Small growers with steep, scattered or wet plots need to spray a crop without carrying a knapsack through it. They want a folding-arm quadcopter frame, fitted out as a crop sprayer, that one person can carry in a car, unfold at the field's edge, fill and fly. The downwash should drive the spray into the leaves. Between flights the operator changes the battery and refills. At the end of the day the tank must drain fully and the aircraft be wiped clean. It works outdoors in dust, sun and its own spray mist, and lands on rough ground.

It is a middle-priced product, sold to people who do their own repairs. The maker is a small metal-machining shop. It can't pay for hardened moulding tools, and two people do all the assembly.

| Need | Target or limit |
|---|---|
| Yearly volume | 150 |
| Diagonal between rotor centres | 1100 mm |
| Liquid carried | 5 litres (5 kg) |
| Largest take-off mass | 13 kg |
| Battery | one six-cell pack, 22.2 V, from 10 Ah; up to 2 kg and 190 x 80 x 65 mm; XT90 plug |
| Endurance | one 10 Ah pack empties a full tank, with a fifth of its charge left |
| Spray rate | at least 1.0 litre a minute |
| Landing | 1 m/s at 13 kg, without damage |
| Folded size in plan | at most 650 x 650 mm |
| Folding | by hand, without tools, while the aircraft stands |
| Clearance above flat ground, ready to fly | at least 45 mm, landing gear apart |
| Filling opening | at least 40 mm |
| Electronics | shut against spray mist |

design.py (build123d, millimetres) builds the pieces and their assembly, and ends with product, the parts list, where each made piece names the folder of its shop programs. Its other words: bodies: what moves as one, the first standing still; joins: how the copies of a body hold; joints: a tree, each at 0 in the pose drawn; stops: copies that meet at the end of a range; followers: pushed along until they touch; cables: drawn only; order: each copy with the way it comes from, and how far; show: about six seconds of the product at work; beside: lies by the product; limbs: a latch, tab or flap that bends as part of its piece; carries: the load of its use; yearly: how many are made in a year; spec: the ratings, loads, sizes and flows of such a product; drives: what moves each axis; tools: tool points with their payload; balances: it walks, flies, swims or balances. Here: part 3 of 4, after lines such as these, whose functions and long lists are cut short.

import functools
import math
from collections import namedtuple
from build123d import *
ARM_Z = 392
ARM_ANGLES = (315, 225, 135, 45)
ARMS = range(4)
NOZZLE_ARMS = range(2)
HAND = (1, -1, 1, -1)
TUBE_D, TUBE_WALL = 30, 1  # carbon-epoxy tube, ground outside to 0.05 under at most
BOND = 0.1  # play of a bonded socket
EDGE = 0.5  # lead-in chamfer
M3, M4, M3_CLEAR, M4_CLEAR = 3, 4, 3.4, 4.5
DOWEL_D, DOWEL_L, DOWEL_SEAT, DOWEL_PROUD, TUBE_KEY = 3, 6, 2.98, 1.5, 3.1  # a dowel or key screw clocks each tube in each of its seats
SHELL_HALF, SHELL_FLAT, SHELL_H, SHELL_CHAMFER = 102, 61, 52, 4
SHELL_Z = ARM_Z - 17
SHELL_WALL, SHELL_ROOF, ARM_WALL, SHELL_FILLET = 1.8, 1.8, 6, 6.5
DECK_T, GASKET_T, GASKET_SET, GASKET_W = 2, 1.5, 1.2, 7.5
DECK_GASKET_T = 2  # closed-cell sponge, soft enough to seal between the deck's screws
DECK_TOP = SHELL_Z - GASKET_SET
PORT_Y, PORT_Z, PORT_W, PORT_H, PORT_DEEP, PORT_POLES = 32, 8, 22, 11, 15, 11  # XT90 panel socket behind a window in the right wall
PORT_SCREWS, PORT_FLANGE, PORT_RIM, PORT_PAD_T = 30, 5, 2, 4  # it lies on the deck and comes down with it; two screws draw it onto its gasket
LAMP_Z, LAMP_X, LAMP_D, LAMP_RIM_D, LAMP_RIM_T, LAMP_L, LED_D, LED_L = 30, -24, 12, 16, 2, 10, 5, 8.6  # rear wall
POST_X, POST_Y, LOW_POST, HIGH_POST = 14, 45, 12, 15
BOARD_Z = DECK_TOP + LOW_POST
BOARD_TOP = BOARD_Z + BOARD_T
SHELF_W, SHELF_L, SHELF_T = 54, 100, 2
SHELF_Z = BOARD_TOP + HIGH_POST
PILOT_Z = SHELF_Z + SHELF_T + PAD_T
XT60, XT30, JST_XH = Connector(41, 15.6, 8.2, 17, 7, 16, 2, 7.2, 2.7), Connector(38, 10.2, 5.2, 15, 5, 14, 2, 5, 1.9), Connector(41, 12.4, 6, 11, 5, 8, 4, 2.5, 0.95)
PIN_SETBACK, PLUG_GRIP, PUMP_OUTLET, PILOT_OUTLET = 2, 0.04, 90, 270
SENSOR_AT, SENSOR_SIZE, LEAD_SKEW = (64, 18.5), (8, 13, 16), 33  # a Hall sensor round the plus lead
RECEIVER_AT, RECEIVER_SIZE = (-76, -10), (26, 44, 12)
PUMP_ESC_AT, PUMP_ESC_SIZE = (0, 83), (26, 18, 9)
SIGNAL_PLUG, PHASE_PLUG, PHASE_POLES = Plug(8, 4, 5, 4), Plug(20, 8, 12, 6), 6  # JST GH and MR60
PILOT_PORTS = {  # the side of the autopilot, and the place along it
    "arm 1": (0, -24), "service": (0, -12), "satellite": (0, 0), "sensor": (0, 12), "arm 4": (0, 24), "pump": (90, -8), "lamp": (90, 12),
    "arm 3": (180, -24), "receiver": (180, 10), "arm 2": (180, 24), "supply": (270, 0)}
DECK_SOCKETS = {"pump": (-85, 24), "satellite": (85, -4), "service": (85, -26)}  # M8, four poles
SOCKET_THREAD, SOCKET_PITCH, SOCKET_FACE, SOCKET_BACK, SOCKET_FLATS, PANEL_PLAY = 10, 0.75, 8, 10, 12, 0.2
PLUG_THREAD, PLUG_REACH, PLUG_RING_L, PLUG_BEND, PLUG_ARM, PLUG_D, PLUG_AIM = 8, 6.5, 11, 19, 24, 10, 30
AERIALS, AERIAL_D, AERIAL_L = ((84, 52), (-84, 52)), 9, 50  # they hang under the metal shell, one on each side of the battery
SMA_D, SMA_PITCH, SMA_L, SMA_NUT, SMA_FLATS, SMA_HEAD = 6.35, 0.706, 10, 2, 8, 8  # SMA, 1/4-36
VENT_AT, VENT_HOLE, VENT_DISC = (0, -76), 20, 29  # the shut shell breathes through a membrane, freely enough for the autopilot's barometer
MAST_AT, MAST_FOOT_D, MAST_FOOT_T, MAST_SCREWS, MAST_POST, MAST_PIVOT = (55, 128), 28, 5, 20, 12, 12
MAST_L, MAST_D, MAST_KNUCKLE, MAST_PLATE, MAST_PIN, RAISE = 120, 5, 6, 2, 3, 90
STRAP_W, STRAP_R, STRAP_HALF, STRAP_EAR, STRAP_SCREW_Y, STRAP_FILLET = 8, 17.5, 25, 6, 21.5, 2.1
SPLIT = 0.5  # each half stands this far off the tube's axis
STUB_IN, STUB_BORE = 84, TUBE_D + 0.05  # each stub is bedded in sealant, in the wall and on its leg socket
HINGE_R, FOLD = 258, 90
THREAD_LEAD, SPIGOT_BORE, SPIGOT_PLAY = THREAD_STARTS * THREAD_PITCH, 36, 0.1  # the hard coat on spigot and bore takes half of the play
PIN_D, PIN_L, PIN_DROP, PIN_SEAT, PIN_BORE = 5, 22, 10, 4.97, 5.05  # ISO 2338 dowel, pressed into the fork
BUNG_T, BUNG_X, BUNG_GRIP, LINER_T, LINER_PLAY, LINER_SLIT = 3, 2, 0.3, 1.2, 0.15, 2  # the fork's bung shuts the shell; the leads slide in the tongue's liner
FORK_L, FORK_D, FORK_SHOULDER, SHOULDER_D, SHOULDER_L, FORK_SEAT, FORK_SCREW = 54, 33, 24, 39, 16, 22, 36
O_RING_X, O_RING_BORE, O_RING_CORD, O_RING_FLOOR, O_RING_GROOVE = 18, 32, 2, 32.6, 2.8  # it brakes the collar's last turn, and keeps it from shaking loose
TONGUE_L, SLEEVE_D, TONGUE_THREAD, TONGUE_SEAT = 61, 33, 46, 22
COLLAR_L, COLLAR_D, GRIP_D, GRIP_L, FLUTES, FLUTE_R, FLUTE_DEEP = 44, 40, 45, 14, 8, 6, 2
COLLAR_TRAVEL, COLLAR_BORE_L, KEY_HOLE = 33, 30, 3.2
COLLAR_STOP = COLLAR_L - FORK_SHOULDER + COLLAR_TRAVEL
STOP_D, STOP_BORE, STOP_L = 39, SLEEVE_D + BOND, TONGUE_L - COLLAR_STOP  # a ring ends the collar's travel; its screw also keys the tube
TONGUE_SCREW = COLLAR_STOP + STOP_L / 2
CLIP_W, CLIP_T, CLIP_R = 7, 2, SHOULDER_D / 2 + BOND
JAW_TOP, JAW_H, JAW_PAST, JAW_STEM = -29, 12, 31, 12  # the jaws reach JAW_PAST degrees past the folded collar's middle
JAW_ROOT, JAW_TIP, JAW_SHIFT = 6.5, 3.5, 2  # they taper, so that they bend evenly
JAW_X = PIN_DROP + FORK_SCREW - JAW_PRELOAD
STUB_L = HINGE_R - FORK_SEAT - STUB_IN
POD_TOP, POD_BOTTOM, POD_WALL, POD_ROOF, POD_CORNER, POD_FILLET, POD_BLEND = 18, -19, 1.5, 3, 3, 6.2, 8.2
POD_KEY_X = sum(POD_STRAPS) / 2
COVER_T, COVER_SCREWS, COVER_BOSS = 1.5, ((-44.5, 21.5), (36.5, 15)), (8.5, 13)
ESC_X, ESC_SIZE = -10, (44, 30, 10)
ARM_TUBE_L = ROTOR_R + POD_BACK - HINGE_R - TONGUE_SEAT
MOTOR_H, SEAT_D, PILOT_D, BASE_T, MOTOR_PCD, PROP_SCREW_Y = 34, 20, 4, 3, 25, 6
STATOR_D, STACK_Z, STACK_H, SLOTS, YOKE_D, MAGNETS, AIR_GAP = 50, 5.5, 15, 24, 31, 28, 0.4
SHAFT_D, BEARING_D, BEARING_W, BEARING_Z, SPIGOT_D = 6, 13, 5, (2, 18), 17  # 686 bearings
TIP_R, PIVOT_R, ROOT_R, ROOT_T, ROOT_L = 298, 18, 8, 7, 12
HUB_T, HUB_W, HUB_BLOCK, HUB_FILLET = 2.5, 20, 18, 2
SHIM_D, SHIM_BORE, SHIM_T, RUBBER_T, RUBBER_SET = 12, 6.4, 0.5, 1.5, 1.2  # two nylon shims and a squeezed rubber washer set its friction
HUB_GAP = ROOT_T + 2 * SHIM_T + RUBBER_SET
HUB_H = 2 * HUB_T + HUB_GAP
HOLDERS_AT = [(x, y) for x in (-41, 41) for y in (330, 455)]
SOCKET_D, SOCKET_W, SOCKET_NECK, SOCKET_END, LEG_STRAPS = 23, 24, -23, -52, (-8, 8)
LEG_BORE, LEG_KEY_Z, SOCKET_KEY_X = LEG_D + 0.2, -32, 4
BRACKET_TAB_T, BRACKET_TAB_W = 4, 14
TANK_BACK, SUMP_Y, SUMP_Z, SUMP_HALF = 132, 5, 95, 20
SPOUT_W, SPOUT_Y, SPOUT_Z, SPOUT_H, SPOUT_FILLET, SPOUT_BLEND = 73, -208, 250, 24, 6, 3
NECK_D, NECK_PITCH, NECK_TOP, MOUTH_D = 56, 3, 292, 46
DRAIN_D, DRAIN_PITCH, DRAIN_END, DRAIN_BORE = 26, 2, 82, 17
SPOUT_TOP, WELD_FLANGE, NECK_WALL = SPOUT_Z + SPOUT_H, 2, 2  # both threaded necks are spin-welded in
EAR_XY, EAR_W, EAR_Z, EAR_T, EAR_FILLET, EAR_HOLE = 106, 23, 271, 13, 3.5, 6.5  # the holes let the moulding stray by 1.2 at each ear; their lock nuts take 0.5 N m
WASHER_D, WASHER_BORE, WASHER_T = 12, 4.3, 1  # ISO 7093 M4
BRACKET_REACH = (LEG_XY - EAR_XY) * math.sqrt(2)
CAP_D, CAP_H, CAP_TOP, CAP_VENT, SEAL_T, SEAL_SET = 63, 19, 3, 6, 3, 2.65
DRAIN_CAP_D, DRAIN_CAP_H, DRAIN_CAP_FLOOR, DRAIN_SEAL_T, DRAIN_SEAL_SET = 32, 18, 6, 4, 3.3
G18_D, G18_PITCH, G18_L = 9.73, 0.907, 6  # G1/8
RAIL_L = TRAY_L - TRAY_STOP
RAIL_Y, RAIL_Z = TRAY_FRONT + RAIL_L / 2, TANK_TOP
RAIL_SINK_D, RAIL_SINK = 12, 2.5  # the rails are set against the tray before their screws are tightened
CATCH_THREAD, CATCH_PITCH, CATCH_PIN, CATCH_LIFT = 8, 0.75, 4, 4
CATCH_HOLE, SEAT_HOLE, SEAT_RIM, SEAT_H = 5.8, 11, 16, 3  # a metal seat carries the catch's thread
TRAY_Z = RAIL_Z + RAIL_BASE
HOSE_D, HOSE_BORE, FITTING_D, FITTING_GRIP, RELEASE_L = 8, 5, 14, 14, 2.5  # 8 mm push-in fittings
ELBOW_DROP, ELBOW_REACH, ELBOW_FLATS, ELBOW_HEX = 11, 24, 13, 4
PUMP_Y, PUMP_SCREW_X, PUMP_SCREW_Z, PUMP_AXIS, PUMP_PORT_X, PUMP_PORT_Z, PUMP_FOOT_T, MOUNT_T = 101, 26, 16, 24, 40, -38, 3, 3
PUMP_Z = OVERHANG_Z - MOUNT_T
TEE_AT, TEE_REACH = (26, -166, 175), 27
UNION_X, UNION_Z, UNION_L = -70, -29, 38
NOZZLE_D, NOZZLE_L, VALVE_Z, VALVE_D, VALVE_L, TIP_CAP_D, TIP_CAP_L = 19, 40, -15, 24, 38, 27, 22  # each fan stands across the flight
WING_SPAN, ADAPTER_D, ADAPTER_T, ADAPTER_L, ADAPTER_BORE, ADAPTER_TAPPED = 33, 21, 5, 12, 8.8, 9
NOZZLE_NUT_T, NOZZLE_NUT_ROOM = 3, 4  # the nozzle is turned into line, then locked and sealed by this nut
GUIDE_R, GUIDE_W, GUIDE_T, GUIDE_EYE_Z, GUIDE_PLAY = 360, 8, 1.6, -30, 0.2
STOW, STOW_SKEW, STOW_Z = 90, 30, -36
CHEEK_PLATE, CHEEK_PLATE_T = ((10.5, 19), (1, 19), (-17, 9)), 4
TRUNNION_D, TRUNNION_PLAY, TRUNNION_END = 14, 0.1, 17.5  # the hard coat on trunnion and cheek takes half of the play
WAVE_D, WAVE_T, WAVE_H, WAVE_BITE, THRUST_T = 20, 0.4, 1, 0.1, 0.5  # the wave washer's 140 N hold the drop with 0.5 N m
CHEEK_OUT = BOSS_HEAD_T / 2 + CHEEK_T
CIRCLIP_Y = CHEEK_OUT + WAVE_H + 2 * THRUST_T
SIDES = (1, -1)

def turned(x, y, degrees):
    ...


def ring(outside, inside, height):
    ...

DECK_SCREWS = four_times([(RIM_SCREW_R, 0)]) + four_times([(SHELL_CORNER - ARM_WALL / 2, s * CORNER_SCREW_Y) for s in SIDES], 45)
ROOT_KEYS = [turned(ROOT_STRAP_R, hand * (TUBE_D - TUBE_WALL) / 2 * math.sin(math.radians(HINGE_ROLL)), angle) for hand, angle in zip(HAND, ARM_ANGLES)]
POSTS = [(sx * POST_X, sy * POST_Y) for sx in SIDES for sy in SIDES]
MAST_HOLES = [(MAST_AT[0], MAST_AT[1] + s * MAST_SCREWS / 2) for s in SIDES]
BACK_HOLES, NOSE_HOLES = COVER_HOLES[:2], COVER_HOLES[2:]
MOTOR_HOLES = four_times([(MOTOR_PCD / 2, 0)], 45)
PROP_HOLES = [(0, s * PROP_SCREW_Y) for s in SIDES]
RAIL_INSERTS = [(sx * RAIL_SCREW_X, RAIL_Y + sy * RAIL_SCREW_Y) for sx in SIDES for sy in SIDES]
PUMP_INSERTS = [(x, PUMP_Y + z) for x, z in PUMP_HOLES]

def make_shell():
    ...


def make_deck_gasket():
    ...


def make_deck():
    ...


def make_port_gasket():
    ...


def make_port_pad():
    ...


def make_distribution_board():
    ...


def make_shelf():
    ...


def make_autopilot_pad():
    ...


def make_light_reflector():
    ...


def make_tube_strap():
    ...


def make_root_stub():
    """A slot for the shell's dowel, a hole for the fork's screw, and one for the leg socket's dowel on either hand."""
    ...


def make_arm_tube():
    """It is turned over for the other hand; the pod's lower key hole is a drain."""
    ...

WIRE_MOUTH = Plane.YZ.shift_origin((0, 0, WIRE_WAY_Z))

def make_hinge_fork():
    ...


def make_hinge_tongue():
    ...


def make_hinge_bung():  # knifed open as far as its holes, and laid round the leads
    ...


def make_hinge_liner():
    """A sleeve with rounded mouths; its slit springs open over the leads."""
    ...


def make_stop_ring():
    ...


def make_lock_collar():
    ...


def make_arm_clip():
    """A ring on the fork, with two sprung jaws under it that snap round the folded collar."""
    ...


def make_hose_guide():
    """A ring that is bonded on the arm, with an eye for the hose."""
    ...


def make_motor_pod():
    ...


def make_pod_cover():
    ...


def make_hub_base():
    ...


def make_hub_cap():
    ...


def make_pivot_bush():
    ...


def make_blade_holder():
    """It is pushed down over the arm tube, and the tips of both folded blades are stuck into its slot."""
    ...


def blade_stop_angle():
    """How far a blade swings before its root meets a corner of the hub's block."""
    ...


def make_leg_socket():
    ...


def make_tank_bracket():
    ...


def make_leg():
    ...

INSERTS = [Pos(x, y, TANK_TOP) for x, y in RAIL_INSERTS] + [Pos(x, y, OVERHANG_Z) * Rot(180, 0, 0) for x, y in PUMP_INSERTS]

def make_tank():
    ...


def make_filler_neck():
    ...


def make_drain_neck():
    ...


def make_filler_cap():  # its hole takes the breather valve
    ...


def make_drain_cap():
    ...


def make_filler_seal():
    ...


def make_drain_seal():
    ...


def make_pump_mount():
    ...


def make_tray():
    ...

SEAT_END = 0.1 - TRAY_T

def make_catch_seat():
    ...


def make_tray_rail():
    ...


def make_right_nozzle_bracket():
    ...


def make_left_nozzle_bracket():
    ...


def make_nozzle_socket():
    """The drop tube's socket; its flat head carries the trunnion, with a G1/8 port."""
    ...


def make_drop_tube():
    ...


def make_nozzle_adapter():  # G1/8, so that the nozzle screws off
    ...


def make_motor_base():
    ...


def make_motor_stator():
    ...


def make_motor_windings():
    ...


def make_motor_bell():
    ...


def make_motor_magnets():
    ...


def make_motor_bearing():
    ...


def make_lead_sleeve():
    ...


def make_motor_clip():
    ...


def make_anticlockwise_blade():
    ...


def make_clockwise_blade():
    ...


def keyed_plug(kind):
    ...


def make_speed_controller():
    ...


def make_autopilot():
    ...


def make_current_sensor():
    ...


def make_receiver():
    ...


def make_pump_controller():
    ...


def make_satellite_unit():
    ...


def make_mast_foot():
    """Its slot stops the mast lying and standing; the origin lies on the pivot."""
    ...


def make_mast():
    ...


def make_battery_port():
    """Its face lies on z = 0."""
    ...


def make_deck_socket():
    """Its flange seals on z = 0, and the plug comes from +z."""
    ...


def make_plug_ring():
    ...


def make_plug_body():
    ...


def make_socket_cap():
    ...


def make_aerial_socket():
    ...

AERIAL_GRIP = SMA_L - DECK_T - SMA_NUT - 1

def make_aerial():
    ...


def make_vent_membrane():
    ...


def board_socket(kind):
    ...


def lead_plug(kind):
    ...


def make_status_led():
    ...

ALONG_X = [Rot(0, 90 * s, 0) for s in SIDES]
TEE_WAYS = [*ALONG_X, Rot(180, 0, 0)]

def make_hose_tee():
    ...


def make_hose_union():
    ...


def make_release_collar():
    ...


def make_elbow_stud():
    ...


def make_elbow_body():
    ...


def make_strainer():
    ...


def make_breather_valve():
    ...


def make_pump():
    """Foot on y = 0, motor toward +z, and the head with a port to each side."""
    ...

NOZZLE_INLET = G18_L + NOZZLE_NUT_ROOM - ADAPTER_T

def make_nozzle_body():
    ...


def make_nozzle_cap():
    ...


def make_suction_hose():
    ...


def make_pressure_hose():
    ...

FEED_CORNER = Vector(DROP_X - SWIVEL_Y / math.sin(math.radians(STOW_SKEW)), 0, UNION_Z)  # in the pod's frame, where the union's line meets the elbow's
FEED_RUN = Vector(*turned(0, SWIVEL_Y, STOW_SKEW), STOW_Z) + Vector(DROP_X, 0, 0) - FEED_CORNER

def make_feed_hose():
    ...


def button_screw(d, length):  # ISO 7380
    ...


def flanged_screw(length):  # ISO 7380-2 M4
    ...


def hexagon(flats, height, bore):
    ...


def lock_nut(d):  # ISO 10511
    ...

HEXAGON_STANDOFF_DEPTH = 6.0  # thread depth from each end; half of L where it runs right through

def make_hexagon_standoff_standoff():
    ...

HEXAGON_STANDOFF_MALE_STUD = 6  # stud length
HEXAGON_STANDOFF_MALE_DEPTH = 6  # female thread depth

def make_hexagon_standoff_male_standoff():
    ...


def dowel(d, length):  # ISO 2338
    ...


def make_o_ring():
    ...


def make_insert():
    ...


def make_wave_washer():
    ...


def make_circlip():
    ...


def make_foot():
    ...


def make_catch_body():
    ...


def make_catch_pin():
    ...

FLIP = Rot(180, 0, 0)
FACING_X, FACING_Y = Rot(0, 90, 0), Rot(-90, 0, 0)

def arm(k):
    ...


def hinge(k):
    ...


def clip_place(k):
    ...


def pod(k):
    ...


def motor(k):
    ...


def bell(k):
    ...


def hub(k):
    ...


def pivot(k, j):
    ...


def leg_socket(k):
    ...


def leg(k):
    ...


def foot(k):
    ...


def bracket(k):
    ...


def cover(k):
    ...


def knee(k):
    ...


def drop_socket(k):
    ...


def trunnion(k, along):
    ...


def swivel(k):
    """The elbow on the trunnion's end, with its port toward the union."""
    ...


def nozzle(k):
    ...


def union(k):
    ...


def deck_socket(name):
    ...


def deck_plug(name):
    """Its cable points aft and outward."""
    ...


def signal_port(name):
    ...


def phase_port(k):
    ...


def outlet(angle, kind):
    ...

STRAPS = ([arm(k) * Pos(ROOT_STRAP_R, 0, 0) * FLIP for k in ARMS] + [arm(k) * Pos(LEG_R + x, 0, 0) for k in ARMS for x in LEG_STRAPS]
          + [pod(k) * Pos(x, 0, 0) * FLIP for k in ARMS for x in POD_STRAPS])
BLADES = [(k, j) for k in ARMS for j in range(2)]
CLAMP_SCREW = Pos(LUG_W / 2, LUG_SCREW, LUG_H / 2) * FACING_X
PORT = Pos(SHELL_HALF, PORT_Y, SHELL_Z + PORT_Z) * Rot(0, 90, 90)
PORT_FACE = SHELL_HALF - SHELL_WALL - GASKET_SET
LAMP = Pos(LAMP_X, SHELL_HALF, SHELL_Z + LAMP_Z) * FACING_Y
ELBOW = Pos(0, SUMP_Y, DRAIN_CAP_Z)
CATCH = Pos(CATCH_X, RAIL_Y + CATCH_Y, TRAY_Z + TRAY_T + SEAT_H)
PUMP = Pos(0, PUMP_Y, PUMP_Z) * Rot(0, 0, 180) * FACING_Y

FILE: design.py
MAST = Pos(*MAST_AT, DECK_TOP + MAST_PIVOT)
SENSOR = Pos(*SENSOR_AT, DECK_TOP) * Rot(0, 0, LEAD_SKEW)
AERIAL_PLACES = [Pos(x, y, DECK_TOP) * FLIP for x, y in AERIALS]
PLUGGED = ("pump", "satellite")
BACK_SCREWS = [cover(k) * Pos(x, y) * FLIP for k in ARMS for x, y in BACK_HOLES]
NOSE_SCREWS = [cover(k) * Pos(x, y) * FLIP for k in ARMS for x, y in NOSE_HOLES]

if __name__ == "__main__":
    strap, stub, tube, fork, tongue = make_tube_strap(), make_root_stub(), make_arm_tube(), make_hinge_fork(), make_hinge_tongue()
    collar, clip, guide, pin = make_lock_collar(), make_arm_clip(), make_hose_guide(), dowel(PIN_D, PIN_L)
    motor_pod, pod_cover, esc, hub_base, hub_cap = make_motor_pod(), make_pod_cover(), make_speed_controller(), make_hub_base(), make_hub_cap()
    base, stator, windings, motor_bell = make_motor_base(), make_motor_stator(), make_motor_windings(), make_motor_bell()
    magnets, bearing, motor_clip, sleeve = make_motor_magnets(), make_motor_bearing(), make_motor_clip(), make_lead_sleeve()
    anticlockwise, clockwise = make_anticlockwise_blade(), make_clockwise_blade()
    socket, leg_tube, leg_foot, tank_bracket, rail = make_leg_socket(), make_leg(), make_foot(), make_tank_bracket(), make_tray_rail()
    boss, drop, feed, nozzle_body, nozzle_cap = make_nozzle_socket(), make_drop_tube(), make_feed_hose(), make_nozzle_body(), make_nozzle_cap()
    hose_union, release, mount, insert, elbow_stud, elbow_body = make_hose_union(), make_release_collar(), make_pump_mount(), make_insert(), make_elbow_stud(), make_elbow_body()
    arm_socket, arm_plug, shelf_post, board_post = board_socket(XT60), lead_plug(XT60), make_hexagon_standoff_male_standoff(), make_hexagon_standoff_standoff()
    signal_plug, phase_plug, panel_socket, plug_ring, plug_body = keyed_plug(SIGNAL_PLUG), keyed_plug(PHASE_PLUG), make_deck_socket(), make_plug_ring(), make_plug_body()
    aerial_socket, aerial, bung, liner, holder = make_aerial_socket(), make_aerial(), make_hinge_bung(), make_hinge_liner(), make_blade_holder()
    m3x5, m3x6, m3x8, m3x10, m3x12, m3x20 = (button_screw(M3, length) for length in (5, 6, 8, 10, 12, 20))
    m4x20, m4x25 = (button_screw(M4, length) for length in (20, 25))
    rail_screw, pump_screw, m4_nut, key_dowel = flanged_screw(10), flanged_screw(12), lock_nut(M4), dowel(DOWEL_D, DOWEL_L)
    socket_nut, aerial_nut, nozzle_nut = hexagon(SOCKET_FLATS, 2.5, SOCKET_THREAD), hexagon(SMA_FLATS, SMA_NUT, SMA_D), hexagon(14, NOZZLE_NUT_T, G18_D)
    washer, shim, rubber_washer = ring(WASHER_D, WASHER_BORE, WASHER_T), ring(SHIM_D, SHIM_BORE, SHIM_T), ring(SHIM_D, SHIM_BORE, RUBBER_T)
    wave_washer, thrust_washer, circlip = make_wave_washer(), ring(WAVE_D, TRUNNION_D + BOND, THRUST_T), make_circlip()
    bush, adapter, o_ring, stop_ring = make_pivot_bush(), make_nozzle_adapter(), make_o_ring(), make_stop_ring()
    assembly = Compound(children=[
        Pos(0, 0, SHELL_Z) * make_shell(),  # Shell-1
        Pos(0, 0, (SHELL_Z + DECK_TOP - DECK_GASKET_T) / 2) * make_deck_gasket(),  # Deck gasket-1
        Pos(0, 0, DECK_TOP - DECK_T) * make_deck(),  # Deck-1
        *[Pos(x, y, DECK_TOP - DECK_T) * FLIP * m3x8 for x, y in DECK_SCREWS],  # Deck screw, thread lock
        *[Pos(x, y, ARM_Z + TUBE_D / 2 - DOWEL_PROUD) * key_dowel for x, y in ROOT_KEYS],  # Root dowel
        *[deck_socket(name) * panel_socket for name in DECK_SOCKETS],  # Deck socket
        *[deck_socket(name) * Pos(0, 0, DECK_T) * socket_nut for name in DECK_SOCKETS],  # Deck socket nut
        *[deck_plug(name) * plug_ring for name in PLUGGED],  # Deck plug ring
        *[deck_plug(name) * plug_body for name in PLUGGED],  # Deck plug
        deck_plug("service") * make_socket_cap(),  # Service cap-1
        *[place * aerial_socket for place in AERIAL_PLACES],  # Aerial socket
        *[place * Pos(0, 0, DECK_T) * aerial_nut for place in AERIAL_PLACES],  # Aerial socket nut
        *[place * Pos(0, 0, SMA_L - AERIAL_GRIP) * aerial for place in AERIAL_PLACES],  # Aerial
        Pos(*VENT_AT, DECK_TOP) * make_vent_membrane(),  # Vent membrane-1
        *[Pos(x, y, DECK_TOP) * board_post for x, y in POSTS],  # Board post
        *[Pos(x, y, DECK_TOP - DECK_T) * FLIP * m3x6 for x, y in POSTS],  # Post screw, thread lock
        Pos(0, 0, BOARD_Z) * make_distribution_board(),  # Distribution board-1
        *[outlet(angle, XT60) * arm_socket for angle in ARM_ANGLES],  # Arm socket
        *[outlet(angle, XT60) * arm_plug for angle in ARM_ANGLES],  # Arm plug
        outlet(PUMP_OUTLET, XT30) * board_socket(XT30),  # Pump socket-1
        outlet(PUMP_OUTLET, XT30) * lead_plug(XT30),  # Pump plug-1
        outlet(PILOT_OUTLET, JST_XH) * board_socket(JST_XH),  # Autopilot socket-1
        outlet(PILOT_OUTLET, JST_XH) * lead_plug(JST_XH),  # Autopilot plug-1
        *[Pos(x, y, BOARD_TOP) * shelf_post for x, y in POSTS],  # Shelf post

        Pos(0, 0, SHELF_Z) * make_shelf(),  # Shelf-1
        *[Pos(x, y, SHELF_Z + SHELF_T) * m3x6 for x, y in POSTS],  # Post screw, thread lock
        Pos(0, 0, SHELF_Z + SHELF_T) * make_autopilot_pad(),  # Autopilot pad-1
        Pos(0, 0, PILOT_Z) * make_autopilot(),  # Autopilot-1
        *[signal_port(name) * signal_plug for name in PILOT_PORTS],  # Signal plug
        SENSOR * make_current_sensor(),  # Current sensor-1
        Pos(*RECEIVER_AT, DECK_TOP) * make_receiver(),  # Receiver-1
        Pos(*PUMP_ESC_AT, DECK_TOP) * make_pump_controller(),  # Pump controller-1
        MAST * make_mast_foot(),  # Mast foot-1
        *[Pos(x, y, DECK_TOP - DECK_T) * FLIP * m3x6 for x, y in MAST_HOLES],  # Mast screw, thread lock
        MAST * make_mast(),  # Mast-1
        MAST * Rot(0, -90, 0) * Pos(0, 0, MAST_L) * make_satellite_unit(),  # Satellite unit-1
        Pos(PORT_FACE - (PORT_DEEP + PORT_FLANGE + 1) / 2, PORT_Y, DECK_TOP) * make_port_pad(),  # Port pad-1
        PORT * Pos(0, 0, PORT_FACE - SHELL_HALF) * make_battery_port(),  # Battery port-1
        PORT * Pos(0, 0, -SHELL_WALL - GASKET_T) * make_port_gasket(),  # Port gasket-1
        *[PORT * Pos(s * PORT_SCREWS / 2, 0, 0) * m3x8 for s in SIDES],  # Port screw, thread lock
        LAMP * make_light_reflector(),  # Light reflector-1
        LAMP * Pos(0, 0, -LAMP_L - 1) * make_status_led(),  # Status LED-1
        *[place * strap for place in STRAPS],  # Tube strap
        *[place * Pos(0, s * STRAP_SCREW_Y, SPLIT + STRAP_EAR) * m3x12 for place in STRAPS for s in SIDES],  # Strap screw, thread lock
        *[hinge(k) * Pos(STUB_IN - HINGE_R, 0, 0) * stub for k in ARMS],  # Root stub
        *[hinge(k) * Rot(0, 0, 180) * fork for k in ARMS],  # Hinge fork
        *[hinge(k) * Location(WIRE_MOUTH) * Pos(0, 0, -BUNG_X - BUNG_T) * bung for k in ARMS],  # Hinge bung
        *[hinge(k) * Pos(-O_RING_X, 0, 0) * FACING_X * o_ring for k in ARMS],  # Collar O-ring
        *[clip_place(k) * clip for k in ARMS],  # Arm clip
        *[clip_place(k) * Pos(0, CLIP_R + CLIP_T, 0) * FACING_Y * m3x8 for k in ARMS],  # Clip screw, thread lock
        *[hinge(k) * Pos(0, -PIN_L / 2, -PIN_DROP) * FACING_Y * pin for k in ARMS],  # Hinge pin
        *[hinge(k) * tongue for k in ARMS],  # Hinge tongue
        *[hinge(k) * Location(WIRE_MOUTH) * Pos(0, 0, EDGE) * liner for k in ARMS],  # Hinge liner
        *[hinge(k) * Pos(-FORK_SHOULDER, 0, 0) * FACING_X * collar for k in ARMS],  # Lock collar
        *[hinge(k) * Pos(COLLAR_STOP, 0, 0) * stop_ring for k in ARMS],  # Stop ring
        *[hinge(k) * Pos(TONGUE_SCREW, STOP_D / 2, 0) * FACING_Y * m3x6 for k in ARMS],  # Key screw, thread lock
        *[arm(k) * Pos(HINGE_R + TONGUE_SEAT, 0, 0) * Rot(90 - 90 * HAND[k], 0, 0) * tube for k in ARMS],  # Arm tube
        *[arm(k) * Pos(GUIDE_R, 0, 0) * guide for k in NOZZLE_ARMS],  # Hose guide
        *[pod(k) * motor_pod for k in ARMS],  # Motor pod
        *[pod(k) * Pos(POD_KEY_X, 0, STRAP_R) * m3x5 for k in ARMS],  # Pod key screw, thread lock
        *[cover(k) * pod_cover for k in ARMS],  # Pod cover
        *[place * m3x8 for place in BACK_SCREWS + NOSE_SCREWS[2 * len(NOZZLE_ARMS):]],  # Cover screw, thread lock
        *[place * Pos(0, 0, CHEEK_PLATE_T) * m3x12 for place in NOSE_SCREWS[:2 * len(NOZZLE_ARMS)]],  # Bracket screw, thread lock
        *[cover(k) * Pos(ESC_X, 0, COVER_T) * esc for k in ARMS],  # Speed controller
        *[phase_port(k) * phase_plug for k in ARMS],  # Phase plug
        *[motor(k) * Pos(x, y, -POD_ROOF) * FLIP * m3x8 for k in ARMS for x, y in MOTOR_HOLES],  # Motor screw, thread lock
        *[motor(k) * base for k in ARMS],  # Motor base
        *[motor(k) * sleeve for k in ARMS],  # Lead sleeve
        *[motor(k) * stator for k in ARMS],  # Motor stator
        *[motor(k) * windings for k in ARMS],  # Motor windings
        *[motor(k) * Pos(0, 0, z) * bearing for k in ARMS for z in BEARING_Z],  # Motor bearing
        *[bell(k) * motor_bell for k in ARMS],  # Motor bell
        *[bell(k) * magnets for k in ARMS],  # Motor magnets
        *[bell(k) * Pos(0, 0, 1.2) * motor_clip for k in ARMS],  # Motor clip
        *[hub(k) * hub_base for k in ARMS],  # Hub base
        *[hub(k) * Pos(0, 0, HUB_T + HUB_GAP) * hub_cap for k in ARMS],  # Hub cap
        *[hub(k) * Pos(x, y, HUB_H) * m3x20 for k in ARMS for x, y in PROP_HOLES],  # Hub screw, thread lock
        *[pivot(k, j) * Pos(0, 0, HUB_T + SHIM_T) * anticlockwise for k, j in BLADES if HAND[k] > 0],  # Anticlockwise propeller blade
        *[pivot(k, j) * Pos(0, 0, HUB_T + SHIM_T) * clockwise for k, j in BLADES if HAND[k] < 0],  # Clockwise propeller blade
        *[pivot(k, j) * Pos(0, 0, z) * shim for k, j in BLADES for z in (HUB_T, HUB_T + SHIM_T + ROOT_T)],  # Friction washer
        *[pivot(k, j) * Pos(0, 0, HUB_T + HUB_GAP - RUBBER_SET) * rubber_washer for k, j in BLADES],  # Rubber washer
        *[pivot(k, j) * bush for k, j in BLADES],  # Pivot bush
        *[pivot(k, j) * Pos(0, 0, HUB_H) * m4x20 for k, j in BLADES],  # Pivot screw
        *[pivot(k, j) * FLIP * m4_nut for k, j in BLADES],  # Pivot nut
        *[Pos(x, y, 0) * holder for x, y in HOLDERS_AT],  # Blade holder
        *[leg_socket(k) * socket for k in ARMS],  # Leg socket
        *[leg_socket(k) * Pos(SOCKET_KEY_X, 0, DOWEL_PROUD - TUBE_D / 2 - DOWEL_L) * key_dowel for k in ARMS],  # Socket dowel
        *[leg_socket(k) * Pos(0, -SOCKET_D / 2, LEG_KEY_Z) * Rot(90, 0, 0) * m3x5 for k in ARMS],  # Leg key screw, thread lock
        *[leg(k) * leg_tube for k in ARMS],  # Leg
        *[foot(k) * leg_foot for k in ARMS],  # Foot
        *[bracket(k) * tank_bracket for k in ARMS],  # Tank bracket
        *[place * CLAMP_SCREW * m3x10 for place in [leg_socket(k) * Pos(0, 0, SOCKET_END) for k in ARMS] + [bracket(k) for k in ARMS]],  # Clamp screw, thread lock
        Pos() * make_tank(),  # Tank-1
        *[bracket(k) * Pos(0, -BRACKET_REACH, BRACKET_TAB_T + EAR_T) * washer for k in ARMS],  # Tank washer
        *[bracket(k) * Pos(0, -BRACKET_REACH, BRACKET_TAB_T + EAR_T + WASHER_T) * m4x25 for k in ARMS],  # Tank screw
        *[bracket(k) * Pos(0, -BRACKET_REACH, 0) * FLIP * m4_nut for k in ARMS],  # Tank nut
        Pos(0, SPOUT_Y, SPOUT_TOP) * make_filler_neck(),  # Filler neck-1
        Pos(0, SUMP_Y, SUMP_Z) * FLIP * make_drain_neck(),  # Drain neck-1
        Pos(0, SPOUT_Y, NECK_TOP + SEAL_SET + CAP_TOP - CAP_H) * make_filler_cap(),  # Filler cap-1
        Pos(0, SPOUT_Y, NECK_TOP + SEAL_SET + CAP_TOP) * make_breather_valve(),  # Breather and relief valve-1
        Pos(0, SPOUT_Y, NECK_TOP + SEAL_SET - SEAL_T) * make_filler_seal(),  # Filler seal-1
        ELBOW * Pos(0, 0, DRAIN_CAP_H) * FLIP * make_drain_cap(),  # Drain cap-1
        ELBOW * Pos(0, 0, DRAIN_CAP_FLOOR) * make_drain_seal(),  # Drain seal-1
        Pos(0, SUMP_Y, DRAIN_END) * make_strainer(),  # Strainer-1
        ELBOW * elbow_stud,  # Drain elbow stud-1
        ELBOW * elbow_body,  # Drain elbow-1
        ELBOW * Pos(ELBOW_REACH - RELEASE_L, 0, -ELBOW_DROP) * FACING_X * release,  # Elbow collar-1
        *[place * insert for place in INSERTS],  # Tank insert
        *[Pos(0, RAIL_Y, RAIL_Z) * Rot(0, 0, angle) * rail for angle in (0, 180)],  # Tray rail
        *[Pos(x, y, TRAY_Z - RAIL_SINK) * rail_screw for x, y in RAIL_INSERTS],  # Rail screw, thread lock
        Pos(0, RAIL_Y, TRAY_Z) * make_tray(),  # Battery tray-1
        CATCH * Pos(0, 0, -SEAT_H) * make_catch_seat(),  # Catch seat-1
        CATCH * make_catch_body(),  # Catch body-1
        CATCH * make_catch_pin(),  # Catch pin-1
        *[Pos(x, y, PUMP_Z) * mount for x, y in PUMP_INSERTS],  # Pump mount
        PUMP * make_pump(),  # Pump-1
        *[Pos(x, y, PUMP_Z - PUMP_FOOT_T) * FLIP * pump_screw for x, y in PUMP_INSERTS],  # Pump screw, thread lock
        Pos() * make_suction_hose(),  # Suction hose-1
        Pos() * make_pressure_hose(),  # Pressure hose-1
        Pos(TEE_AT) * make_hose_tee(),  # Hose tee-1
        *[Pos(TEE_AT) * way * Pos(0, 0, TEE_REACH - RELEASE_L) * release for way in TEE_WAYS],  # Tee collar
        *[union(k) * hose_union for k in NOZZLE_ARMS],  # Hose union
        *[union(k) * way * Pos(0, 0, UNION_L / 2 - RELEASE_L) * release for k in NOZZLE_ARMS for way in ALONG_X],  # Union collar
        *[pod(k) * Pos(FEED_CORNER) * Rot(math.degrees(math.atan2(FEED_RUN.Z, HAND[k] * FEED_RUN.Y)), 0, 0) * feed for k in NOZZLE_ARMS],  # Feed hose
        *[swivel(k) * elbow_body for k in NOZZLE_ARMS],  # Swivel elbow
        *[swivel(k) * Pos(ELBOW_REACH - RELEASE_L, 0, -ELBOW_DROP) * FACING_X * release for k in NOZZLE_ARMS],  # Swivel collar
        *[swivel(k) * elbow_stud for k in NOZZLE_ARMS],  # Swivel stud
        knee(0) * make_right_nozzle_bracket(),  # Right nozzle bracket-1
        knee(1) * make_left_nozzle_bracket(),  # Left nozzle bracket-1
        *[drop_socket(k) * boss for k in NOZZLE_ARMS],  # Nozzle socket
        *[trunnion(k, CHEEK_OUT + THRUST_T) * wave_washer for k in NOZZLE_ARMS],  # Wave washer
        *[trunnion(k, y) * thrust_washer for k in NOZZLE_ARMS for y in (CHEEK_OUT, CIRCLIP_Y - THRUST_T)],  # Thrust washer
        *[trunnion(k, CIRCLIP_Y) * circlip for k in NOZZLE_ARMS],  # Circlip
        *[nozzle(k) * Pos(0, 0, NOZZLE_NUT_ROOM) * drop for k in NOZZLE_ARMS],  # Drop tube
        *[nozzle(k) * Pos(0, 0, NOZZLE_NUT_ROOM) * adapter for k in NOZZLE_ARMS],  # Nozzle adapter
        *[nozzle(k) * Pos(0, 0, NOZZLE_NUT_ROOM - ADAPTER_T - NOZZLE_NUT_T) * nozzle_nut for k in NOZZLE_ARMS],  # Nozzle lock nut
        *[nozzle(k) * nozzle_body for k in NOZZLE_ARMS],  # Nozzle body
        *[nozzle(k) * Pos(0, 0, -NOZZLE_L) * Rot(0, 0, -45 * HAND[k]) * nozzle_cap for k in NOZZLE_ARMS],  # Nozzle cap
    ])


# Product


def at(place, *point):
    return list((place * Pos(*point)).position)


def way(place, *direction):
    return list((place * Pos(*direction)).position - place.position)


def copies(name, first, count=1):
    return [f"{name}-{first + n + 1}" for n in range(count)]


def of_arm(k, *names):
    """The copies that belong to arm k; a name comes with its number of copies an arm, if not one."""
    pairs = [name if isinstance(name, tuple) else (name, 1) for name in names]
    return [copy for name, count in pairs for copy in copies(name, k * count, count)]


def blade_copy(k, j):
    return f"{'Anticlockwise' if HAND[k] > 0 else 'Clockwise'} propeller blade-{k // 2 * 2 + j + 1}"


def made(folder, material, finish, **more):
    return {"folder": folder, "material": material, "finish": finish, **more}


def unit(name, material, finish, grams, **more):
    return {"bought": name, "material": material, "finish": finish, "grams": grams, **more}


def stainless(name):
    return {"bought": name, "finish": "stainless steel"}


def thread(male, d, pitch, start, end):
    return {"male": male, "d": d, "pitch": pitch, "from": list(start), "to": list(end)}


ALUMINIUM, CLAMP_ALLOY, LAMINATE, BLACK, CARBON = "aluminium 6061-T6", "aluminium 7075-T6", "phenolic laminate", "#18181a anodised", "#34363e plastic"
MOTOR = "brushless outrunner motor 5015, 330 KV, 6S, 55 A, sensorless"
NOZZLE = "flat-fan spray nozzle 110-015 with anti-drip valve and bayonet cap, adjustable G1/8 inlet with a lock nut and its O-ring"
TEE, UNION, DRAIN_ELBOW = "push-in tee, 8 mm tube", "push-in straight union, 8 mm tube", "push-in elbow G1/8 with captive O-ring, 8 mm tube, swivelling, acetal"
PLUNGER = "mini index plunger M8x0.75, pin 4, travel 4"
SWIVEL = "rotary push-in elbow G1/8 with captive O-ring, 8 mm tube, 10 bar, FKM seals"
HOSE = "clear polyurethane tube 8 x 5, calibrated for push-in fittings, ether grade, 12 bar at 20 C and 7 at 50 C"
CARBON_TUBE = "carbon-fibre tube 30 x 28, roll-wrapped and ground, cut and drilled, {:g} long"
FOLDING_MAST = "folding GNSS mast 120, with a friction pivot and a detent at each end"
PANEL_SOCKET, CABLE_PLUG = "sealed circular connector M8 A, 4 pins, panel, rear mount, 30 V, 3 A", "sealed circular cable plug M8 A, 4 pins, angled, 30 V, 3 A"
SMA = "SMA bulkhead socket with O-ring, angled, on a coaxial lead with a U.FL plug"
PLUG_SCREW = [thread(True, PLUG_THREAD, 1, (0, 0, 0), (0, 0, PLUG_REACH))]
ELBOW_SCREW = [thread(True, G18_D, G18_PITCH, (0, 0, 0), (0, 0, G18_L))]

PIECES = {
    "Shell": made("shell", ALUMINIUM, "#8d929c anodised"),
    "Deck gasket": made("deck_gasket", "foam", "dark grey rubber"),
    "Port gasket": made("port_gasket", "rubber EPDM", "black rubber"),
    "Port pad": made("port_pad", "foam", "dark grey rubber"),
    "Deck": made("deck", LAMINATE, CARBON),
    "Distribution board": made("distribution_board", "FR4", "green plastic"),
    "Shelf": made("shelf", LAMINATE, CARBON),
    "Autopilot pad": made("autopilot_pad", "foam", "dark grey rubber"),
    "Light reflector": made("light_reflector", "acrylic", "clear"),
    "Tube strap": made("tube_strap", CLAMP_ALLOY, BLACK),
    "Hinge fork": made("hinge_fork", ALUMINIUM, BLACK),
    "Hinge tongue": made("hinge_tongue", ALUMINIUM, BLACK),
    "Lock collar": made("lock_collar", ALUMINIUM, BLACK),
    "Stop ring": made("stop_ring", ALUMINIUM, BLACK),
    "Hinge bung": made("hinge_bung", "rubber EPDM", "black rubber"),
    "Hinge liner": made("hinge_liner", "PA12", "black plastic"),
    "Arm clip": made("arm_clip", "PA12", "#aaa6b0 plastic"),
    "Hose guide": made("hose_guide", "PA12", "black plastic"),
    "Motor pod": made("motor_pod", ALUMINIUM, BLACK),
    "Pod cover": made("pod_cover", ALUMINIUM, BLACK),
    "Hub base": made("hub_base", ALUMINIUM, BLACK),
    "Hub cap": made("hub_cap", ALUMINIUM, BLACK),
    "Pivot bush": made("pivot_bush", "stainless steel 304", "stainless steel"),
    "Blade holder": made("blade_holder", "foam", "#4a3f3f rubber"),
    "Leg socket": made("leg_socket", CLAMP_ALLOY, BLACK),
    "Leg": made("leg", ALUMINIUM, BLACK),
    "Tank bracket": made("tank_bracket", CLAMP_ALLOY, BLACK),
    "Tank": made("tank", "HDPE", "white plastic"),
    "Filler neck": made("filler_neck", "HDPE", "white plastic", threads=[thread(True, NECK_D, NECK_PITCH, (0, 0, NECK_TOP - SPOUT_TOP), (0, 0, WELD_FLANGE))]),
    "Drain neck": made("drain_neck", "HDPE", "white plastic", threads=[thread(True, DRAIN_D, DRAIN_PITCH, (0, 0, SUMP_Z - DRAIN_END), (0, 0, WELD_FLANGE))]),
    "Filler cap": made("filler_cap", "HDPE", "white plastic", threads=[thread(False, NECK_D, NECK_PITCH, (0, 0, NECK_PITCH), (0, 0, CAP_H - CAP_TOP))]),
    "Filler seal": made("filler_seal", "rubber EPDM", "black rubber"),
    "Drain cap": made("drain_cap", "acetal (POM)", "black plastic", threads=[thread(False, DRAIN_D, DRAIN_PITCH, (0, 0, DRAIN_PITCH), (0, 0, DRAIN_CAP_H - DRAIN_CAP_FLOOR))]),
    "Drain seal": made("drain_seal", "rubber EPDM", "black rubber"),
    "Pump mount": made("pump_mount", "rubber EPDM", "black rubber"),
    "Tray rail": made("tray_rail", "acetal (POM)", "black plastic"),
    "Battery tray": made("tray", LAMINATE, "#4a4e5c plastic"),
    "Catch seat": made("catch_seat", ALUMINIUM, BLACK, threads=[thread(False, CATCH_THREAD, CATCH_PITCH, (0, 0, SEAT_H), (0, 0, SEAT_END))]),
    "Nozzle adapter": made("nozzle_adapter", ALUMINIUM, BLACK, threads=[thread(False, G18_D, G18_PITCH, (0, 0, -ADAPTER_T), (0, 0, ADAPTER_TAPPED - ADAPTER_T))]),
    "Nozzle socket": made("nozzle_socket", ALUMINIUM, BLACK, threads=[thread(False, G18_D, G18_PITCH, (0, TRUNNION_END, 0), (0, TRUNNION_END - ADAPTER_TAPPED, 0))]),
    "Right nozzle bracket": made("right_nozzle_bracket", ALUMINIUM, BLACK),
    "Left nozzle bracket": made("left_nozzle_bracket", ALUMINIUM, BLACK),
    "Drop tube": made("drop_tube", ALUMINIUM, BLACK),
    "Root stub": unit(CARBON_TUBE.format(STUB_L), "carbon fibre", "#1c1c20 plastic", 21.4),
    "Arm tube": unit(CARBON_TUBE.format(ARM_TUBE_L), "carbon fibre", "#1c1c20 plastic", 31.3),
    "Motor base": unit(MOTOR, "aluminium 7075", BLACK, 22, threads=[thread(False, M3, 0.5, (x, y, 0), (x, y, STACK_Z)) for x, y in MOTOR_HOLES]),
    "Lead sleeve": unit(MOTOR, "rubber", "black rubber", 0.3),
    "Motor stator": unit(MOTOR, "silicon steel", "dark grey paint", 52),
    "Motor windings": unit(MOTOR, "copper", "copper", 36),
    "Motor bearing": unit(MOTOR, "bearing steel", "steel", 2.7),
    "Motor bell": unit(MOTOR, "aluminium and steel", BLACK, 42, threads=[thread(False, M3, 0.5, (x, y, MOTOR_H), (x, y, MOTOR_H - 7)) for x, y in PROP_HOLES]),
    "Motor magnets": unit(MOTOR, "neodymium", "nickel", 22),
    "Motor clip": unit(MOTOR, "spring steel", "blackened steel", 0.3),
    "Anticlockwise propeller blade": unit("folding propeller blade, 7 in pitch, CCW", "PA6-GF30", "#4b4856 plastic", 29),
    "Clockwise propeller blade": unit("folding propeller blade, 7 in pitch, CW", "PA6-GF30", "#4b4856 plastic", 29),
    "Speed controller": unit("brushless speed controller 60 A, 6S, potted, with a settable current limit and an MR60 socket", "aluminium and epoxy", "dark grey paint", 36),
    "Phase plug": unit("MR60 plug, three poles, 60 A", "PA6", "#e8b817 plastic", 4),
    "Signal plug": unit("JST GH plug, four poles, latching, 1 A", "PBT", "white plastic", 0.1),
    "Current sensor": unit("Hall current sensor 200 A, 5 V, potted, for a lead to 8 mm", "epoxy", "blue plastic", 4),
    "Deck socket": unit(PANEL_SOCKET, "brass, nickel plated", "nickel", 5.8,
                        threads=[thread(True, SOCKET_THREAD, SOCKET_PITCH, (0, 0, 0), (0, 0, SOCKET_FACE)), thread(False, PLUG_THREAD, 1, (0, 0, SOCKET_FACE), (0, 0, 0))]),
    "Deck socket nut": unit(PANEL_SOCKET, "brass, nickel plated", "nickel", 1, threads=[thread(False, SOCKET_THREAD, SOCKET_PITCH, (0, 0, 0), (0, 0, 2.5))]),
    "Deck plug": unit(CABLE_PLUG, "PA66", "black plastic", 3.3),
    "Deck plug ring": unit(CABLE_PLUG, "brass, nickel plated", "nickel", 2.7, threads=PLUG_SCREW),
    "Service cap": unit("sealing cap for an M8 socket", "PA66", "black plastic", 0.9, threads=PLUG_SCREW),
    "Aerial socket": unit(SMA, "brass, gold plated", "gold", 3.5, threads=[thread(True, SMA_D, SMA_PITCH, (0, 0, 0), (0, 0, SMA_L))]),
    "Aerial socket nut": unit(SMA, "brass, gold plated", "gold", 0.4, threads=[thread(False, SMA_D, SMA_PITCH, (0, 0, 0), (0, 0, SMA_NUT))]),
    "Aerial": unit("stub aerial 2.4 GHz, 2 dBi, SMA, sealed", "TPE", "black rubber", 4, threads=[thread(False, SMA_D, SMA_PITCH, (0, 0, 0), (0, 0, AERIAL_GRIP))]),
    "Vent membrane": unit("self-adhesive vent disc 29, 20 open, a microporous membrane on a polyester carrier, IP67, 10 l/min at 70 mbar", "PET", "white plastic", 0.3),
    "Mast foot": unit(FOLDING_MAST, "aluminium", BLACK, 11, threads=[thread(False, M3, 0.5, (0, y, -MAST_PIVOT), (0, y, MAST_FOOT_T - MAST_PIVOT)) for y in (MAST_SCREWS / 2, -MAST_SCREWS / 2)]),
    "Mast": unit(FOLDING_MAST, "aluminium and carbon fibre", BLACK, 9),
    "Autopilot": unit("agricultural autopilot 5 V 2 W with gyroscopes, accelerometers and barometer", "ABS", "#b02020 plastic", 48),
    "Receiver": unit("radio receiver 2.4 GHz, 8 channels, two aerial inputs, 5 V", "ABS", "black plastic", 12),
    "Satellite unit": unit("GNSS receiver with compass, 5 V, sealed", "ASA", "black plastic", 28),
    "Pump controller": unit("pump speed controller 6S 10 A, potted", "epoxy", "black plastic", 10),
    "Battery port": unit("XT90 panel socket, two poles, 90 A, potted, with tapped flange", "PA6", "#e8a317 plastic", 12,
                         threads=[thread(False, M3, 0.5, (s * PORT_SCREWS / 2, 0, 0), (s * PORT_SCREWS / 2, 0, -PORT_FLANGE)) for s in SIDES]),
    "Arm socket": unit("XT60PW board socket, two poles, 60 A", "PA6", "#e8b817 plastic", 4),
    "Arm plug": unit("XT60 plug, two poles, 60 A", "PA6", "#e8b817 plastic", 4),
    "Pump socket": unit("XT30PW board socket, two poles, 30 A", "PA6", "#e8b817 plastic", 1.5),
    "Pump plug": unit("XT30 plug, two poles, 30 A", "PA6", "#e8b817 plastic", 1),
    "Autopilot socket": unit("JST XH board socket, four poles, 3 A", "PA6", "white plastic", 0.5),
    "Autopilot plug": unit("JST XH plug, four poles, 3 A", "PA6", "white plastic", 0.3),
    "Status LED": {"bought": "LED 5", "finish": "clear"},
    "Board post": unit("hexagon standoff M3 x 12, female-female, 5.5 across flats, aluminium", "aluminium", BLACK, 0.67,
                       threads=[thread(False, M3, 0.5, (0, 0, z), (0, 0, HEXAGON_STANDOFF_DEPTH)) for z in (0, LOW_POST)]),
    "Shelf post": unit("male-female hexagon standoff M3 x 15 + 6, 5.5 across flats, aluminium", "aluminium", BLACK, 1.06,
                       threads=[thread(True, M3, 0.5, (0, 0, -0.75), (0, 0, -HEXAGON_STANDOFF_MALE_STUD)),
                                thread(False, M3, 0.5, (0, 0, HIGH_POST), (0, 0, HIGH_POST - HEXAGON_STANDOFF_MALE_DEPTH))]),
    "Pump": unit("diaphragm pump 24 V 25 W, 1.5 l/min, brushless, self-priming, with a 4 bar bypass valve, 8 mm push-in ports", "PP", "black plastic", 190),
    "Breather and relief valve": unit("duckbill and umbrella valve for a 6 mm hole: air in at 5 mbar, relief at 15 mbar", "silicone", "white rubber", 0.3),
    "Strainer": unit("flanged suction strainer 14 x 30, 50 mesh", "PP", "blue plastic", 2),
    "Drain elbow stud": unit(DRAIN_ELBOW, "acetal", "black plastic", 2, threads=ELBOW_SCREW),
    "Drain elbow": unit(DRAIN_ELBOW, "acetal", "black plastic", 5),
    "Elbow collar": unit(DRAIN_ELBOW, "acetal", "#1f55d0 plastic", 0.4),
    "Swivel stud": unit(SWIVEL, "stainless steel", "stainless steel", 6, threads=ELBOW_SCREW),
    "Swivel elbow": unit(SWIVEL, "PBT", "black plastic", 5),
    "Swivel collar": unit(SWIVEL, "acetal", "#1f55d0 plastic", 0.4),
    "Hose tee": unit(TEE, "PBT", "black plastic", 11),
    "Tee collar": unit(TEE, "acetal", "#1f55d0 plastic", 0.4),
    "Hose union": unit(UNION, "PBT", "black plastic", 6),
    "Union collar": unit(UNION, "acetal", "#1f55d0 plastic", 0.4),
    **{name: unit(HOSE, "polyurethane", "#d5dfe2 plastic", grams, flexible=True, tube=HOSE_D) for name, grams in (("Suction hose", 14), ("Pressure hose", 22), ("Feed hose", 2.8))},
    "Nozzle body": unit(NOZZLE, "acetal", "black plastic", 24, threads=[thread(True, G18_D, G18_PITCH, (0, 0, -ADAPTER_T), (0, 0, NOZZLE_INLET))]),
    "Nozzle lock nut": unit(NOZZLE, "acetal", "black plastic", 0.4, threads=[thread(False, G18_D, G18_PITCH, (0, 0, 0), (0, 0, NOZZLE_NUT_T))]),
    "Nozzle cap": unit(NOZZLE, "acetal", "#10b070 plastic", 7),
    "Catch body": unit(PLUNGER, "stainless steel", "stainless steel", 4, threads=[thread(True, CATCH_THREAD, CATCH_PITCH, (0, 0, 0), (0, 0, SEAT_END - SEAT_H))]),
    "Catch pin": unit(PLUNGER, "stainless steel", "black plastic", 3),
    "Foot": unit("rubber foot cap for 18 mm tube", "rubber EPDM", "black rubber", 3.5),
    "Tank insert": {"bought": "INSERT M4x8", "finish": "brass"},
    "Hinge pin": stainless("ISO2338 5x22"),
    **{name: stainless("ISO2338 3x6") for name in ("Root dowel", "Socket dowel")},
    "Wave washer": unit("wave spring washer 14 x 20 x 0.4, stainless, 1.5 free, 140 N at 1", "stainless steel", "stainless steel", 0.5, flexible=True),
    "Thrust washer": unit("shim ring DIN 988 14 x 20 x 0.5, stainless", "stainless steel", "stainless steel", 0.6),
    "Circlip": unit("shaft circlip DIN 471 14 x 1, stainless", "stainless steel", "stainless steel", 0.7),
    "Collar O-ring": {"bought": "ORING 32x2", "material": "rubber EPDM", "finish": "black rubber"},
    "Friction washer": unit("nylon shim washer 6.4 x 12 x 0.5", "PA6", "white plastic", 0.05),
    "Rubber washer": unit("rubber washer 6.4 x 12 x 1.5, 60 Shore A", "rubber EPDM", "black rubber", 0.15),
    "Tank washer": unit("large washer ISO 7093 M4, stainless", "stainless steel", "stainless steel", 0.8),
    **{name: stainless("ISO7380 M3x5") for name in ("Pod key screw, thread lock", "Leg key screw, thread lock")},
    **{name: stainless("ISO7380 M3x6") for name in ("Post screw, thread lock", "Key screw, thread lock", "Mast screw, thread lock")},
    **{name: stainless("ISO7380 M3x8") for name in ("Deck screw, thread lock", "Clip screw, thread lock", "Cover screw, thread lock", "Motor screw, thread lock", "Port screw, thread lock")},
    "Clamp screw, thread lock": stainless("ISO7380 M3x10"),
    **{name: stainless("ISO7380 M3x12") for name in ("Strap screw, thread lock", "Bracket screw, thread lock")},
    "Hub screw, thread lock": stainless("ISO7380 M3x20"),
    "Pivot screw": stainless("ISO7380 M4x20"),
    "Tank screw": {"bought": "ISO7380 M4x25", "finish": "blackened steel"},
    **{name: unit(f"flanged button head screw M4 x {length}, ISO 7380-2, stainless", "stainless steel", "stainless steel", grams, threads=[thread(True, M4, 0.7, (0, 0, 0), (0, 0, -length))])
       for name, length, grams in (("Rail screw, thread lock", 10, 1.5), ("Pump screw, thread lock", 12, 1.7))},
    **{name: stainless("ISO10511 M4") for name in ("Pivot nut", "Tank nut")},
}

MOTOR_FIXED = ("Motor base", "Lead sleeve", "Motor stator", "Motor windings", ("Motor bearing", 2))
MOTOR_TURNING = ("Motor bell", "Motor magnets", "Motor clip")
FEED_PARTS = ("Hose guide", "Hose union", ("Union collar", 2), "Feed hose", "Swivel elbow", "Swivel collar", ("Bracket screw, thread lock", 2))
DROP_PARTS = ("Nozzle socket", "Swivel stud", ("Thrust washer", 2), "Wave washer", "Circlip", "Drop tube", "Nozzle adapter", "Nozzle lock nut", "Nozzle body", "Nozzle cap")
NOZZLE_BRACKETS = ("Right nozzle bracket-1", "Left nozzle bracket-1")
COVER_SCREWS_OF = [copies("Cover screw, thread lock", 2 * k, 2) + ([] if k in NOZZLE_ARMS else copies("Cover screw, thread lock", len(BACK_SCREWS) + 2 * (k - len(NOZZLE_ARMS)), 2)) for k in ARMS]

LEG_STRAPS_FROM, POD_STRAPS_FROM = 4, 12  # where each use begins among the straps
UP, DOWN = [0, 0, 1], [0, 0, -1]
SWING, COLLAR_TURN = blade_stop_angle(), 360 * COLLAR_TRAVEL / THREAD_LEAD

BODIES, JOINTS, STOPS, JOINS, DRIVES, LIMBS, FOLLOWERS = {"frame": ["Shell-1"]}, [], [], [], [], [], []
for k in ARMS:
    n = k + 1
    BODIES[f"arm {n}"] = (of_arm(k, "Hinge tongue", "Hinge liner", "Stop ring", "Key screw, thread lock", "Arm tube", "Motor pod", "Pod key screw, thread lock", "Pod cover",
                                 "Speed controller", "Phase plug", ("Motor screw, thread lock", 4), *MOTOR_FIXED) + COVER_SCREWS_OF[k]
                          + copies("Tube strap", POD_STRAPS_FROM + 2 * k, 2) + copies("Strap screw, thread lock", 2 * POD_STRAPS_FROM + 4 * k, 4)
                          + ([*of_arm(k, *FEED_PARTS), NOZZLE_BRACKETS[k]] if k in NOZZLE_ARMS else []))
    BODIES[f"collar {n}"] = of_arm(k, "Lock collar")
    BODIES[f"rotor {n}"] = of_arm(k, *MOTOR_TURNING, "Hub base", "Hub cap", ("Hub screw, thread lock", 2), ("Friction washer", 4), ("Rubber washer", 2),
                                  ("Pivot bush", 2), ("Pivot screw", 2), ("Pivot nut", 2))
    JOINTS += [
        # The collar holds the arm straight; folded, the clip's jaws hold it
        {"name": f"fold {n}", "type": "hinge", "on": "frame", "moves": f"arm {n}", "at": at(hinge(k), 0, 0, -PIN_DROP), "axis": way(hinge(k), 0, 1, 0), "range": [0, FOLD],
         "after": {f"collar {n}": COLLAR_TURN, **({f"drop {n}": STOW} if k in NOZZLE_ARMS else {})}, "holds_by": of_arm(k, "Lock collar", "Hinge fork")},
        {"name": f"collar {n}", "type": "screw", "on": f"arm {n}", "moves": f"collar {n}", "at": at(hinge(k), 0, 0, 0), "axis": way(hinge(k), 1, 0, 0),
         "pitch": THREAD_LEAD, "range": [0, COLLAR_TURN], "holds_by": of_arm(k, "Collar O-ring", "Lock collar")},
        {"name": f"rotor {n}", "type": "hinge", "on": f"arm {n}", "moves": f"rotor {n}", "at": at(motor(k), 0, 0, 0), "axis": [0, 0, HAND[k]]}]
    STOPS += [{"joint": f"fold {n}", "at": angle, "between": of_arm(k, "Hinge tongue", "Hinge fork")} for angle in (0, FOLD)]
    STOPS += [{"joint": f"collar {n}", "at": 0, "between": of_arm(k, "Lock collar", "Hinge fork")},
              {"joint": f"collar {n}", "at": COLLAR_TURN, "between": of_arm(k, "Lock collar", "Stop ring")}]
    for s, side in zip(SIDES, ("left", "right")):
        root = turned((COLLAR_D + JAW_ROOT) / 2, 0, s * 140)  # a jaw bends about a point a quarter of its length from the stem
        LIMBS.append({"name": f"{side} jaw {n}", "of": f"Arm clip-{n}", "at": at(clip_place(k), JAW_X + root[0], root[1], JAW_TOP), "axis": way(clip_place(k), 0, 0, s), "range": [0, 7],
                      "box": [[JAW_X - COLLAR_D, min(root[1], s * COLLAR_D), JAW_TOP - JAW_H - 1], [JAW_X + COLLAR_D, max(root[1], s * COLLAR_D), JAW_TOP + 1]]})
        FOLLOWERS.append({"joint": f"{side} jaw {n}", "between": [f"{side} jaw {n}", f"Lock collar-{n}"], "toward": -1})
    DRIVES.append({"joint": f"rotor {n}", "by": of_arm(k, "Motor stator", "Motor bell"), "rated": 0.8, "peak": 1.3, "speed": 27600})  # 4600 rpm, at which the propeller takes the peak torque
    for j, letter in enumerate("ab"):
        name = f"blade {n}{letter}"
        BODIES[name] = [blade_copy(k, j)]
        JOINTS.append({"name": name, "type": "hinge", "on": f"rotor {n}", "moves": name, "at": at(pivot(k, j), 0, 0, HUB_T), "axis": [0, 0, 1 - 2 * j],
                       "range": [-SWING, SWING], "holds_by": [*copies("Friction washer", 4 * k + 2 * j), blade_copy(k, j)]})
        STOPS += [{"joint": name, "at": s * SWING, "between": [blade_copy(k, j), f"Hub base-{n}"]} for s in SIDES]
    JOINS += [[*of_arm(k, a, b), how] for a, b, how in (
        ("Root stub", "Hinge fork", "glue"), ("Arm tube", "Hinge tongue", "glue"), ("Hinge pin", "Hinge fork", "press"),
        ("Speed controller", "Pod cover", "glue"), ("Lead sleeve", "Motor base", "press"), ("Phase plug", "Speed controller", "press"),
        ("Hinge bung", "Hinge fork", "press"), ("Hinge liner", "Hinge tongue", "glue"), ("Socket dowel", "Leg socket", "press"),
        ("Leg socket", "Leg", "clamp"), ("Tank bracket", "Leg", "clamp"), ("Foot", "Leg", "press"), ("Arm plug", "Arm socket", "press"))]
    JOINS += [[f"Arm socket-{n}", "Distribution board-1", "solder"], [f"Root dowel-{n}", "Shell-1", "press"]]
    JOINS += [[strap_copy, f"Root stub-{n}", "clamp"] for strap_copy in copies("Tube strap", k) + copies("Tube strap", LEG_STRAPS_FROM + 2 * k, 2)]
    JOINS += [[strap_copy, f"Arm tube-{n}", "clamp"] for strap_copy in copies("Tube strap", POD_STRAPS_FROM + 2 * k, 2)]
for k in NOZZLE_ARMS:
    name = f"drop {k + 1}"
    BODIES[name] = of_arm(k, *DROP_PARTS)
    JOINTS.append({"name": name, "type": "hinge", "on": f"arm {k + 1}", "moves": name, "at": at(knee(k), 0, 0, 0), "axis": way(knee(k), 0, 1, 0), "range": [0, STOW],
                   "holds_by": [*copies("Thrust washer", 2 * k), NOZZLE_BRACKETS[k]]})
    STOPS += [{"joint": name, "at": angle, "between": [*of_arm(k, "Nozzle socket"), NOZZLE_BRACKETS[k]]} for angle in (0, STOW)]
    JOINS += [[*of_arm(k, a, b), how] for a, b, how in (("Hose guide", "Arm tube", "glue"), ("Drop tube", "Nozzle socket", "glue"), ("Nozzle adapter", "Drop tube", "glue"),
                                                        ("Feed hose", "Swivel elbow", "press"), ("Feed hose", "Hose union", "press"), ("Circlip", "Nozzle socket", "snap"))]
JOINS += [[f"{a}-1", f"{b}-1", how] for a, b, how in (
    ("Autopilot pad", "Shelf", "glue"), ("Autopilot", "Autopilot pad", "glue"), ("Receiver", "Deck", "glue"), ("Pump controller", "Deck", "glue"), ("Satellite unit", "Mast", "glue"),
    ("Current sensor", "Deck", "glue"), ("Vent membrane", "Deck", "glue"), ("Port pad", "Deck", "glue"), ("Port gasket", "Battery port", "glue"),
    ("Pump socket", "Distribution board", "solder"), ("Autopilot socket", "Distribution board", "solder"), ("Pump plug", "Pump socket", "press"), ("Autopilot plug", "Autopilot socket", "press"),
    ("Light reflector", "Shell", "glue"), ("Status LED", "Light reflector", "glue"), ("Suction hose", "Drain elbow", "press"), ("Suction hose", "Pump", "press"),
    ("Filler neck", "Tank", "weld"), ("Drain neck", "Tank", "weld"), ("Breather and relief valve", "Filler cap", "snap"), ("Catch seat", "Battery tray", "glue"),
    ("Pressure hose", "Pump", "press"), ("Pressure hose", "Hose tee", "press"))]
JOINS += [[copy, "Tank-1", "press"] for copy in copies("Tank insert", 0, len(INSERTS))] + [[copy, "Autopilot-1", "press"] for copy in copies("Signal plug", 0, len(PILOT_PORTS))]
BODIES |= {"tray": ["Battery tray-1", "Catch seat-1", "Catch body-1"], "catch": ["Catch pin-1"], "mast": ["Mast-1", "Satellite unit-1"]}
JOINTS += [{"name": "tray", "type": "slide", "on": "frame", "moves": "tray", "at": [0, RAIL_Y, TRAY_Z], "axis": [0, 1, 0], "range": [0, RAIL_L],
            "after": {"catch": CATCH_LIFT}, "comes_out": True, "holds_by": ["Catch pin-1", "Tray rail-1"]},
           {"name": "catch", "type": "slide", "on": "tray", "moves": "catch", "at": at(CATCH, 0, 0, 0), "axis": UP, "range": [0, CATCH_LIFT]}]  # its spring is inside the unit
JOINTS.append({"name": "mast", "type": "hinge", "on": "frame", "moves": "mast", "at": at(MAST, 0, 0, 0), "axis": [0, 1, 0], "range": [0, RAISE], "holds_by": ["Mast-1", "Mast foot-1"]})
STOPS += [{"joint": "tray", "at": 0, "between": ["Battery tray-1", "Tray rail-1"]}, *[{"joint": "mast", "at": angle, "between": ["Mast-1", "Mast foot-1"]} for angle in (0, RAISE)]]


def put(names, side=None, travel=30):
    return {"put": [names] if isinstance(names, str) else names, **({"from": side, "travel": travel} if side else {})}


def folding_arm_steps(k):
    out, back, across = way(hinge(k), 1, 0, 0), way(hinge(k), -1, 0, 0), way(hinge(k), 0, 1, 0)
    return [put(of_arm(k, "Hinge fork")), put(of_arm(k, "Collar O-ring"), out, 30), put(of_arm(k, "Arm clip"), back, 90), put(of_arm(k, "Root stub"), back, 40),
            put(of_arm(k, "Clip screw, thread lock"), across, 15), put(of_arm(k, "Hinge bung"), out, 20),
            {"group": f"tongue {k + 1}", "steps": [put(of_arm(k, "Hinge tongue")), put(of_arm(k, "Hinge liner"), back, 20)]}, put(f"@tongue {k + 1}", out, 60), put(of_arm(k, "Hinge pin"), across, 35),
            {**put(of_arm(k, "Lock collar"), out, 90), "lead": THREAD_LEAD, "at": at(hinge(k), 0, 0, 0)}, put(of_arm(k, "Stop ring"), out, 20),
            put(of_arm(k, "Arm tube"), out, 45), put(of_arm(k, "Key screw, thread lock"), across, 10), *([put(of_arm(k, "Hose guide"), out, 160)] if k in NOZZLE_ARMS else [])]
